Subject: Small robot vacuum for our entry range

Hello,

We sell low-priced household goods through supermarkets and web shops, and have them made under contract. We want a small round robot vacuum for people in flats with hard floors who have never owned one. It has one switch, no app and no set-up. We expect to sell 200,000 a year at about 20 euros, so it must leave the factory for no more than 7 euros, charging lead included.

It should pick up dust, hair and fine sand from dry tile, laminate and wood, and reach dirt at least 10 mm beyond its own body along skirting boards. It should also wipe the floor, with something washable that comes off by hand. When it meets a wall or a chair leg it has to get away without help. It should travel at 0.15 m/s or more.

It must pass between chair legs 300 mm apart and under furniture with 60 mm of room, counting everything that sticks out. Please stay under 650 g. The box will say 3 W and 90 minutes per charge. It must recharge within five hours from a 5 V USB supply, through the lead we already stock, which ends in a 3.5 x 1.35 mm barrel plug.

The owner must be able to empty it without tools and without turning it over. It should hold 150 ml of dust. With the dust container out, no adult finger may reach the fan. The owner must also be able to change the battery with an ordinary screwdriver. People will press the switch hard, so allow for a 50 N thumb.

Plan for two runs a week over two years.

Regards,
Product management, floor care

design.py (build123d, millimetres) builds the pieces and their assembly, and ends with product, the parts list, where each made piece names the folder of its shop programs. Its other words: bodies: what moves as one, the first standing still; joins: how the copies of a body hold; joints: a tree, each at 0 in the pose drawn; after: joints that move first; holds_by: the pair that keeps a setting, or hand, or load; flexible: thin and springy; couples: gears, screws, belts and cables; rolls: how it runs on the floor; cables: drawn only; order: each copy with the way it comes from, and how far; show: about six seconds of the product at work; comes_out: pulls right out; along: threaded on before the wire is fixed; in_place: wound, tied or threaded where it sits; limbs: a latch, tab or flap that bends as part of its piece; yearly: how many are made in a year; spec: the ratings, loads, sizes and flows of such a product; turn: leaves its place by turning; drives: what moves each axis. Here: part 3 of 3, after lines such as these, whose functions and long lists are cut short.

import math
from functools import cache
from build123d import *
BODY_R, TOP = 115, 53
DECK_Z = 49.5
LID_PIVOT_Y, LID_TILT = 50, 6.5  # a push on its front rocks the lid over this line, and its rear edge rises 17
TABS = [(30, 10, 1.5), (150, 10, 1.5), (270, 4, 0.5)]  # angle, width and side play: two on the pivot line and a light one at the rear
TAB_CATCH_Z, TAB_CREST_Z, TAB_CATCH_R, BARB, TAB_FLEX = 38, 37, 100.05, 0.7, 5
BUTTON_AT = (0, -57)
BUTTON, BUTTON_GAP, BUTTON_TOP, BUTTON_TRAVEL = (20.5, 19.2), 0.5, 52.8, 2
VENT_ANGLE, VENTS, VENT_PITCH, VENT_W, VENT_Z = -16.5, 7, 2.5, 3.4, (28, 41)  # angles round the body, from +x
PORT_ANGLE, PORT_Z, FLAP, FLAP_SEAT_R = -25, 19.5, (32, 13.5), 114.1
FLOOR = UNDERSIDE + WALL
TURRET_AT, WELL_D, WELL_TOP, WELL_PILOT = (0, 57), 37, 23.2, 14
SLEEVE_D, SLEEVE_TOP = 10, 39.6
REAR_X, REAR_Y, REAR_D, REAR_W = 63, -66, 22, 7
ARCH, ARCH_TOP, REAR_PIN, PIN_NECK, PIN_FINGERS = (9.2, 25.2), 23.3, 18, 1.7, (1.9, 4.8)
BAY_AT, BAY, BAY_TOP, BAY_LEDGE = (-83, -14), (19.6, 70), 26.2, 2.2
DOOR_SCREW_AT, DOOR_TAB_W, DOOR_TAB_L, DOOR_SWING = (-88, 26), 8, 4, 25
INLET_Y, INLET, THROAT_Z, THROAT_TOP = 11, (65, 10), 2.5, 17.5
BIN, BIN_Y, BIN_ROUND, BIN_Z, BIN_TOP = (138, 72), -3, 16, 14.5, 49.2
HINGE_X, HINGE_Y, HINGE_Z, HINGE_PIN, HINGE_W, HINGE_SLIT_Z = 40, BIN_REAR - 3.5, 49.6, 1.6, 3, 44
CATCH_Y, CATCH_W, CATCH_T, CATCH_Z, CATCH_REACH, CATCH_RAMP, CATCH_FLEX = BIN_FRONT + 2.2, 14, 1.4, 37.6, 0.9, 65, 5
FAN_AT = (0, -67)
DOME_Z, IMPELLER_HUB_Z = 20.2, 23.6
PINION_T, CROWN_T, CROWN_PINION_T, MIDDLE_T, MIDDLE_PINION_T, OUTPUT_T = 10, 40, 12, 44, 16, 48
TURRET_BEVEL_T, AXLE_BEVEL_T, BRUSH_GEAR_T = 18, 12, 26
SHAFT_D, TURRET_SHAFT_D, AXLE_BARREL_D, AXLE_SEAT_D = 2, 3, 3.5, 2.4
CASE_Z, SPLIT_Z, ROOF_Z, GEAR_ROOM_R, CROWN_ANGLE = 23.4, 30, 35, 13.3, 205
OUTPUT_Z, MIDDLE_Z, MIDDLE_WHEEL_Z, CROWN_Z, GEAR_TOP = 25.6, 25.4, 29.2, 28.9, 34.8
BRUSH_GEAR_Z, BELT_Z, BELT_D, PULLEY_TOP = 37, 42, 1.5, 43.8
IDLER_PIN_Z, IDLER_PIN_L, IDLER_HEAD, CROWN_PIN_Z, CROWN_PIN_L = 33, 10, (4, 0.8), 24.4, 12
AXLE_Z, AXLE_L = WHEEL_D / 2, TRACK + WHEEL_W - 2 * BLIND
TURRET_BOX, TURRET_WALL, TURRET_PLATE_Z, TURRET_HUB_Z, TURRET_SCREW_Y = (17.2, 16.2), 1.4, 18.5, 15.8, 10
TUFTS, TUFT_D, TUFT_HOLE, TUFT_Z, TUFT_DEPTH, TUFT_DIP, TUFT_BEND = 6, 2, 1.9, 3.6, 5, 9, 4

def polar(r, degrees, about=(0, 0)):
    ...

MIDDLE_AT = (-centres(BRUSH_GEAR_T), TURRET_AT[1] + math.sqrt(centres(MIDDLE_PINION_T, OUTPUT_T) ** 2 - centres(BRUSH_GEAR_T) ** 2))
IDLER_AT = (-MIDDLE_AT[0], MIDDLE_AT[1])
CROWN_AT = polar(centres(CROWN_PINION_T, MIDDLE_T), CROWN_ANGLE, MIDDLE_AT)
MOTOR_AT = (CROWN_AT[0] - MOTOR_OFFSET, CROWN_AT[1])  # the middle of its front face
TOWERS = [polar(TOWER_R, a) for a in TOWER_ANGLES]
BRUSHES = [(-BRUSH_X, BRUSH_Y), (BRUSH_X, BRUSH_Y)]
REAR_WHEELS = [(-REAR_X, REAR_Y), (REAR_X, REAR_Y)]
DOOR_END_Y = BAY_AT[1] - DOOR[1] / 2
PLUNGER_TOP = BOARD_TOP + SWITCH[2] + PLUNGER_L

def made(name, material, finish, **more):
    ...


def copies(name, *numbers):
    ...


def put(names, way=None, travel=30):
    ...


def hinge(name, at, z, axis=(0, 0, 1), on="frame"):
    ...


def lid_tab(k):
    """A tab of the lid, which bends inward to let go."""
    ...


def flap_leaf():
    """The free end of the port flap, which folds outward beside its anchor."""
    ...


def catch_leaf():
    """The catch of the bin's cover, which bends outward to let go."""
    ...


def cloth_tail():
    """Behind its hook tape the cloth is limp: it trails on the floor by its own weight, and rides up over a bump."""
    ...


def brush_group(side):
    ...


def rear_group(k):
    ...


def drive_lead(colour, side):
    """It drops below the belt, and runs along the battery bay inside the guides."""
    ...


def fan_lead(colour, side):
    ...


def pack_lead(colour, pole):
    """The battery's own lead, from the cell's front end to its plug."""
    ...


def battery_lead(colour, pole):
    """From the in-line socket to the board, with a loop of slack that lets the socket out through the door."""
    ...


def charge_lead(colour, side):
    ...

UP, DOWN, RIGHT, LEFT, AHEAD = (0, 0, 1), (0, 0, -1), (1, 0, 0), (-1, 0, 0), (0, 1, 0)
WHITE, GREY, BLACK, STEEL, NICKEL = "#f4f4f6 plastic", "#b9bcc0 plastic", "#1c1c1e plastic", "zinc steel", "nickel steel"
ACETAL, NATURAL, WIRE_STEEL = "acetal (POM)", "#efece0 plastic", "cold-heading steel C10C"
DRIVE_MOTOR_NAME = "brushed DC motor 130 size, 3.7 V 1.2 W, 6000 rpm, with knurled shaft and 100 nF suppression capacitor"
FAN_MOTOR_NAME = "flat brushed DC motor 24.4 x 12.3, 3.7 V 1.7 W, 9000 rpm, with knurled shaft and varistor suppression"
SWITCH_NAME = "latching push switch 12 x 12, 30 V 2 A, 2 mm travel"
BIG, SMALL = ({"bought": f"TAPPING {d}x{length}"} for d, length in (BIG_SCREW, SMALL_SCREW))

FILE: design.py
SHAFT_RPM, FAN_RPM = 136, 9000  # 6000 rpm at the motor gives 205 rpm or 0.21 m/s at the wheels, and 186 rpm at the brushes

product = {
    "name": "Round bump-and-go sweeping robot vacuum",
    "yearly": 200000,
    "pieces": {
        **made("Base pan", "ABS", WHITE),
        **made("Upper shell", "ABS", WHITE),
        **made("Lid", "ABS", WHITE),
        **made("Button surround", "ABS", "#39383a plastic"),
        **made("Button", "ABS", "#e6ecf0 plastic"),
        **made("Port flap", "TPE", "#e9e9ec plastic"),
        **made("Dust bin", "ABS", "#3a3d42 plastic"),
        **made("Bin cover", "ABS", "#3a3d42 plastic"),
        **made("Filter grid", "ABS", BLACK),
        **made("Filter sheet", "felt", "white felt"),
        **made("Inlet throat", "TPE", GREY),
        **made("Scraper", "TPE", GREY),
        **made("Clamp frame", "ABS", BLACK),
        **made("Mop cloth", "fabric", "#8fd0e8 fabric"),  # non-woven microfibre
        **made("Cloth sticker", "fabric", "white fabric"),
        **made("Impeller", "PP", "#cfd2d8 plastic"),
        **made("Fan cover", "ABS", BLACK),
        **made("Intake hood", "ABS", BLACK),
        **made("Intake seal", "foam", "dark grey foam"),
        **made("Gearbox case", ACETAL, BLACK),
        **made("Gearbox cover", ACETAL, BLACK),
        **made("Motor pinion", ACETAL, NATURAL),
        **made("Crown gear", ACETAL, NATURAL),
        **made("Middle gear", ACETAL, NATURAL),
        **made("Output gear", ACETAL, NATURAL),
        **made("Brush gear", ACETAL, NATURAL),
        **made("Idler gear", ACETAL, NATURAL),
        **made("Turret bevel gear", ACETAL, NATURAL),
        **made("Axle bevel gear", ACETAL, NATURAL),
        **made("Middle shaft", WIRE_STEEL, NICKEL),
        **made("Turret shaft", WIRE_STEEL, NICKEL),
        **made("Drive axle", WIRE_STEEL, NICKEL),
        **made("Idler pin", WIRE_STEEL, NICKEL),
        **made("Turret body", ACETAL, BLACK),
        **made("Turret cap", ACETAL, BLACK),
        **made("Drive wheel", ACETAL, BLACK),
        **made("Drive tyre", "TPE", "black rubber"),
        **made("Rear wheel", ACETAL, BLACK),
        **made("Rear tyre", "TPE", "black rubber"),
        **made("Brush pulley", ACETAL, BLACK),
        **made("Brush hub", "PP", BLACK),
        **made("Battery door", "ABS", WHITE),
        **made("Battery pad", "foam", "dark grey foam"),
        **made("Board", "FR4", "green"),
        "Drive motor": {"bought": DRIVE_MOTOR_NAME, "finish": STEEL, "material": "steel", "grams": 17},
        "Drive motor shaft": {"bought": DRIVE_MOTOR_NAME, "finish": "steel", "material": "steel", "grams": 0.9},
        "Fan motor": {"bought": FAN_MOTOR_NAME, "finish": STEEL, "material": "steel", "grams": 21},
        "Fan motor shaft": {"bought": FAN_MOTOR_NAME, "finish": "steel", "material": "steel", "grams": 0.5},
        "Battery": {"bought": "lithium-ion battery pack, one 18650 cell, 3.7 V 1.5 Ah, with protection circuit and NTC thermistor", "finish": "#1f6fd0 plastic", "grams": 41},
        "Power switch": {"bought": SWITCH_NAME, "finish": GREY, "grams": 1.3},
        "Switch plunger": {"bought": SWITCH_NAME, "finish": WHITE, "grams": 0.2},
        "Charging socket": {"bought": "DC barrel socket 3.5 x 1.35 with screw ears, 5 V 1 A", "finish": BLACK, "grams": 1.5},
        "Battery socket": {"bought": "JST S3B-PH-K connector, 2 A", "finish": NATURAL, "grams": 0.2},
        "Battery plug": {"bought": "JST PHR-3 plug with crimp contacts, 2 A", "finish": NATURAL, "grams": 0.2},
        "In-line socket": {"bought": "wire-to-wire socket for JST PHR-3, with crimp contacts, 2 A", "finish": NATURAL, "grams": 0.25},
        "Lead socket": {"bought": "JST S2B-PH-K connector, 2 A", "finish": NATURAL, "grams": 0.15},
        "Lead plug": {"bought": "JST PHR-2 plug with crimp contacts, 2 A", "finish": NATURAL, "grams": 0.15},
        "Belt": {"bought": "round silicone drive belt 1.5 x 155", "finish": "#dfe2e4 rubber", "material": "silicone", "grams": 0.4},
        "Tuft": {"bought": "tuft of nylon bristles 0.2 x 41, with its staple", "finish": BLACK, "material": "PA6", "grams": 0.12, "flexible": True},
        "Crown pin": {"bought": f"ISO2338 {SHAFT_D}x{CROWN_PIN_L}"},
        "Rear pin": {"bought": f"ISO2338 {SHAFT_D}x{REAR_PIN}"},
        "Thrust washer": {"bought": "ISO7089 M3"},
        **{f"{use} screw": BIG for use in ("Shell", "Fan cover", "Gearbox", "Mounting")},
        **{f"{use} screw": SMALL for use in ("Surround", "Clamp", "Turret", "Brush", "Door", "Board", "Socket")},
    },
    "bodies": {
        "frame": ["Base pan-1"],
        "swivel": ["Turret body-1", "Turret cap-1", *copies("Turret screw", 1, 2)],
        "drive axle": ["Drive axle-1", "Axle bevel gear-1", *copies("Drive wheel", 1, 2), *copies("Drive tyre", 1, 2)],
        "turret shaft": ["Turret shaft-1", "Output gear-1", "Turret bevel gear-1"],
        "middle shaft": ["Middle shaft-1", "Middle gear-1", "Brush gear-1"],
        "crown": ["Crown gear-1"],
        "drive rotor": ["Drive motor shaft-1", "Motor pinion-1"],
        "idler": ["Idler gear-1"],
        "left brush": ["Brush pulley-1", "Brush hub-1", "Brush screw-1", *copies("Tuft", *range(1, TUFTS + 1))],
        "right brush": ["Brush pulley-2", "Brush hub-2", "Brush screw-2", *copies("Tuft", *range(TUFTS + 1, 2 * TUFTS + 1))],
        "fan": ["Fan motor shaft-1", "Impeller-1"],
        "left rear wheel": ["Rear wheel-1", "Rear tyre-1"],
        "right rear wheel": ["Rear wheel-2", "Rear tyre-2"],
        "button": ["Switch plunger-1", "Button-1"],
        "lid": ["Lid-1"],
        "bin": ["Dust bin-1", "Filter grid-1", "Filter sheet-1"],
        "bin cover": ["Bin cover-1"],
    },

    "joins": [
        ["Motor pinion-1", "Drive motor shaft-1", "press"],
        ["Middle gear-1", "Middle shaft-1", "press"],
        ["Brush gear-1", "Middle shaft-1", "press"],
        ["Output gear-1", "Turret shaft-1", "press"],
        ["Turret bevel gear-1", "Turret shaft-1", "press"],
        ["Axle bevel gear-1", "Drive axle-1", "press"],
        ["Idler pin-1", "Gearbox cover-1", "press"],
        *[[f"Drive wheel-{k}", "Drive axle-1", "press"] for k in (1, 2)],
        *[[f"{which} tyre-{k}", f"{which} wheel-{k}", "press"] for which in ("Drive", "Rear") for k in (1, 2)],  # stretched on by 4 %, over a bead
        *[[f"Rear pin-{k}", "Base pan-1", "snap"] for k in (1, 2)],
        *[[f"Tuft-{k + 1}", f"Brush hub-{k // TUFTS + 1}", "press"] for k in range(2 * TUFTS)],  # a tufting machine folds the bristles and staples them in
        ["Fan motor-1", "Base pan-1", "snap"],  # the cup centres it, and its tabs in the cup's slot keep it from turning
        ["Impeller-1", "Fan motor shaft-1", "press"],
        ["Intake hood-1", "Fan cover-1", "glue"],  # solvent cement
        ["Intake seal-1", "Intake hood-1", "glue"],
        ["Filter sheet-1", "Filter grid-1", "glue"],
        ["Battery pad-1", "Battery door-1", "glue"],
        *[[f"Cloth sticker-{k}", other, "glue"] for k in (1, 2) for other in ("Base pan-1", "Mop cloth-1")],  # adhesive to the pan; hooks to the cloth, which peels off for washing
        ["Button-1", "Switch plunger-1", "press"],  # pushed on, it grips by its four springy jaws
        ["Port flap-1", "Upper shell-1", "snap"],
        *[[part, "Board-1", "solder"] for part in ("Power switch-1", "Battery socket-1", *copies("Lead socket", 1, 2, 3))],
        # the plugs are held by their contacts and detents, and come out by hand
        ["Battery plug-1", "Battery socket-1", "press"],
        ["Battery plug-2", "In-line socket-1", "press"],
        *[[f"Lead plug-{k}", f"Lead socket-{k}", "press"] for k in (1, 2, 3)],
    ],
    "joints": [
        # The motor turns the upright shaft in the gearbox, and the turret rides freely on that shaft; its two bevel gears make a differential.
        # While the tyres hold the turret straight, it turns back on the shaft and the wheels roll. Past about 0.9 N of drag it swings round with the shaft.
        hinge("turret shaft", TURRET_AT, OUTPUT_Z),
        hinge("swivel", TURRET_AT, TURRET_PLATE_Z, UP, "turret shaft"),
        hinge("drive axle", TURRET_AT, AXLE_Z, LEFT, "swivel"),
        hinge("middle shaft", MIDDLE_AT, MIDDLE_Z),
        hinge("crown", CROWN_AT, CROWN_Z),
        hinge("drive rotor", MOTOR_AT, SPLIT_Z, RIGHT),
        hinge("idler", IDLER_AT, BRUSH_GEAR_Z),
        hinge("left brush", BRUSHES[0], SLEEVE_TOP),
        hinge("right brush", BRUSHES[1], SLEEVE_TOP),
        hinge("fan", FAN_AT, DOME_Z, DOWN),
        hinge("left rear wheel", REAR_WHEELS[0], REAR_D / 2, LEFT),
        hinge("right rear wheel", REAR_WHEELS[1], REAR_D / 2, LEFT),
        {"name": "button", "type": "slide", "on": "frame", "moves": "button", "at": [*BUTTON_AT, PLUNGER_TOP], "axis": list(DOWN), "range": [0, BUTTON_TRAVEL], "holds_by": ["Switch plunger-1", "Power switch-1"]},
        # a push on the lid's front rocks it open, and it is then lifted off by its raised rear edge; the bin comes right out too
        # the ramps of the tabs and of the cover's catch push these aside, with no hand on them
        {"name": "lid", "type": "turn-slide", "on": "frame", "moves": "lid", "at": [0, LID_PIVOT_Y, DECK_Z], "axis": list(UP), "about": list(LEFT), "range": {"slide": [0, 200], "turn": [0, LID_TILT]},
         "comes_out": True, "holds_by": "hand", "after": {f"tab {k + 1}": TAB_FLEX for k in range(len(TABS))}},
        {"name": "bin", "type": "slide", "on": "frame", "moves": "bin", "at": [0, BIN_Y, BIN_Z], "axis": list(UP), "range": [0, 45], "comes_out": True, "holds_by": "hand", "after": {"lid.slide": 200}},
        {**hinge("bin cover", (0, HINGE_Y), HINGE_Z, RIGHT, "bin"), "range": [0, 216], "holds_by": "hand", "after": {"lid.slide": 200, "bin": 45, "cover catch": CATCH_FLEX}},
    ],
    "limbs": [
        *[lid_tab(k) for k in range(len(TABS))],
        flap_leaf(),
        catch_leaf(),
        cloth_tail(),
    ],
    "couples": [
        {"follows": "drive axle", "drive": "swivel", "ratio": -TURRET_BEVEL_T / AXLE_BEVEL_T, "between": ["Axle bevel gear-1", "Turret bevel gear-1"]},
        {"follows": "middle shaft", "drive": "turret shaft", "ratio": -OUTPUT_T / MIDDLE_PINION_T, "between": ["Middle gear-1", "Output gear-1"]},
        {"follows": "crown", "drive": "middle shaft", "ratio": -MIDDLE_T / CROWN_PINION_T, "between": ["Crown gear-1", "Middle gear-1"]},
        {"follows": "drive rotor", "drive": "crown", "ratio": CROWN_T / PINION_T, "between": ["Motor pinion-1", "Crown gear-1"]},
        {"follows": "idler", "drive": "middle shaft", "ratio": -1, "between": ["Idler gear-1", "Brush gear-1"]},
        {"follows": "left brush", "drive": "middle shaft", "between": ["Brush pulley-1", "Brush gear-1"], "belt": "Belt-1"},
        {"follows": "right brush", "drive": "idler", "between": ["Brush pulley-2", "Idler gear-1"], "belt": "Belt-2"},
    ],
    "drives": [
        # all that the motor gives through 44 : 1, which is 0.016 and 0.05 at the axle; in use the two brushes take about a third of the rated torque
        {"joint": "turret shaft", "by": ["Drive motor-1", "Drive motor shaft-1"], "rated": 0.024, "peak": 0.075, "speed": 6 * SHAFT_RPM},
        {"joint": "fan", "by": ["Fan motor-1", "Fan motor shaft-1"], "rated": 0.001, "peak": 0.003, "speed": 6 * FAN_RPM},
    ],
    "rolls": {"along": list(AHEAD), "wheels": [["drive axle", *copies("Drive tyre", 1, 2)], ["left rear wheel", "Rear tyre-1"], ["right rear wheel", "Rear tyre-2"]], "driven_by": "drive axle"},
    # Rails: battery 3.7 V, 0.8 A running and 2 A at the start, from the protected cell through the in-line plug, plug BT1 and the fuse F1.
    #        charge 5 V, 0.36 A, from the charging socket through plug J4 and the fuse F2 to the charger U1, which reads the cell's thermistor on BT1.
    # The button's switch SW1 feeds and cuts the controller U2 and both motors, each on a pair of 24 AWG:
    #        drive motor on J2 (0.35 A, 0.9 A stalled), driven by Q1; fan motor on J3 (0.45 A, 1.1 A stalled), driven by Q2; both bear 5 A.
    # U2 stops both motors on charge, at 3.0 V, and when the shunt R6 or R7 shows a jam.
    "cables": [
        drive_lead("red", 1), drive_lead("black", -1),
        fan_lead("red", -1), fan_lead("black", 1),
        pack_lead("red", -1), pack_lead("black", 0), pack_lead("white", 1),
        battery_lead("red", -1), battery_lead("black", 0), battery_lead("white", 1),
        charge_lead("red", 1), charge_lead("black", -1),
    ],
    "order": [
        {"group": "drive motor", "steps": [put(["Drive motor-1", "Drive motor shaft-1"]), put("Motor pinion-1", RIGHT, 8)]},
        {"group": "output", "steps": [put("Turret shaft-1"), put("Output gear-1", UP, 15)]},
        {"group": "middle", "steps": [put("Middle shaft-1"), put("Middle gear-1", DOWN, 14)]},
        {"group": "gearbox", "steps": [
            put("Gearbox case-1"), put("Crown pin-1", UP), put("@output", UP), put("@middle", UP), put("@drive motor", UP), put("Crown gear-1", UP),
            put("Gearbox cover-1", UP), put(copies("Gearbox screw", 1, 2, 3), UP), put("Brush gear-1", UP), put("Idler gear-1", UP), put("Idler pin-1", UP)]},
        {"group": "axle", "steps": [
            put("Drive axle-1"), put("Axle bevel gear-1", RIGHT, 15), put("Drive wheel-1", LEFT, 10), put("Drive wheel-2", RIGHT, 10), put("Drive tyre-1", LEFT, 10), put("Drive tyre-2", RIGHT, 10)]},
        rear_group(1), rear_group(2), brush_group(0), brush_group(1),
        {"group": "fan cover", "steps": [put("Fan cover-1"), put("Intake hood-1", UP), put("Intake seal-1", UP)]},
        {"group": "board", "steps": [put("Board-1"), put(["Power switch-1", "Switch plunger-1"], UP), put(["Battery socket-1", *copies("Lead socket", 1, 2, 3)], UP)]},
        {"group": "battery leads", "steps": [put("In-line socket-1"), put("Battery plug-2", AHEAD, 8)]},
        {"group": "door", "steps": [put("Battery door-1"), put("Battery pad-1", UP)]},
        {"group": "shell", "steps": [put("Upper shell-1"), put("Button surround-1", DOWN, 45), put(copies("Surround screw", 1, 2), DOWN, 45)]},
        {"group": "filter", "steps": [put("Filter grid-1"), put("Filter sheet-1", DOWN)]},
        {"group": "bin", "steps": [put("Dust bin-1"), put("@filter", UP), put("Bin cover-1", UP)]},
        put("Base pan-1"),
        put("@gearbox", UP, 40), put(copies("Mounting screw", 1, 2, 3), UP),
        put("Thrust washer-1", DOWN), put("Turret body-1", DOWN), put("Turret bevel gear-1", DOWN), put("@axle", DOWN), put("Turret cap-1", DOWN), put(copies("Turret screw", 1, 2), DOWN),
        put("@rear wheel 1", DOWN), put("@rear wheel 2", DOWN),
        put("Inlet throat-1", UP, 45), put("Scraper-1", UP, 45), put("Clamp frame-1", UP, 45), put(copies("Clamp screw", 1, 2, 3), UP, 45),
        put(["Fan motor-1", "Fan motor shaft-1"], UP, 45), put("Impeller-1", UP, 45), put("@fan cover", UP, 45), put(copies("Fan cover screw", 1, 2, 3, 4), UP, 40),
        put("@board", UP), put(copies("Board screw", 1, 2), UP), put("Button-1", UP),
        put("Charging socket-1", UP, 40), put(copies("Socket screw", 1, 2), UP, 40),
        put("@battery leads", DOWN, 35), put("Battery-1", DOWN),
        {"put": ["@door"], "turn": {"at": [BAY_AT[0], DOOR_END_Y - DOOR_TAB_L, FLOOR], "axis": list(RIGHT), "angle": -DOOR_SWING}, "path": [[0, *polar(3, -DOOR_SWING)], [0, 0, -20]]}, put("Door screw-1", DOWN),
        put(["Battery plug-1", *copies("Lead plug", 1, 2)], LEFT, 8), put("Lead plug-3", RIGHT, 8),
        put(copies("Brush pulley", 1, 2), UP, 45), {"put": ["Belt-1"], "in_place": "wound"}, {"put": ["Belt-2"], "in_place": "wound"},  # stretched over their pulleys
        put("@shell", UP, 50), put(copies("Shell screw", *range(1, len(TOWERS) + 1)), DOWN, 45), put("Port flap-1", (*polar(1, PORT_ANGLE), 0), 10),
        put("@bin", UP, 45), put("Lid-1", UP),
        put("@brush 1", DOWN), put("@brush 2", DOWN), put(copies("Brush screw", 1, 2), DOWN),
        put(copies("Cloth sticker", 1, 2), DOWN), put("Mop cloth-1", DOWN),
    ],
    "show": [
        {"move": {"button": BUTTON_TRAVEL}, "seconds": 0.4},
        {"move": {"button": 0}, "seconds": 0.3},
        {"move": {"turret shaft": 720, "swivel": -720, "fan": 7200}, "seconds": 2.5, "steady": True},  # it runs straight ahead
        {"move": {"turret shaft": 1080, "fan": 10800}, "seconds": 1.25, "steady": True},  # it is blocked, and the motor swings the turret round
        {"move": {"turret shaft": 1440, "swivel": -1080, "fan": 14400}, "seconds": 1.25, "steady": True},
    ],
    "spec": {
        "size": [None, 2 * BODY_R, TOP], "grams": 580, "volts": 3.7, "watts": 3, "run_hours": 1.5,
        "loads": [{"joint": "drive axle", "newton_metres": 0.03}, {"joint": "button", "newtons": 50}],  # over the torque at which the tyres slip; a thumb's full push
        "flows": [{"of": "air", "bar": 0.003, "in": [0, INLET_Y, THROAT_Z + 1], "out": [*polar(BODY_R - 1.2, VENT_ANGLE), sum(VENT_Z) / 2], "bore": 3}],
    },
}
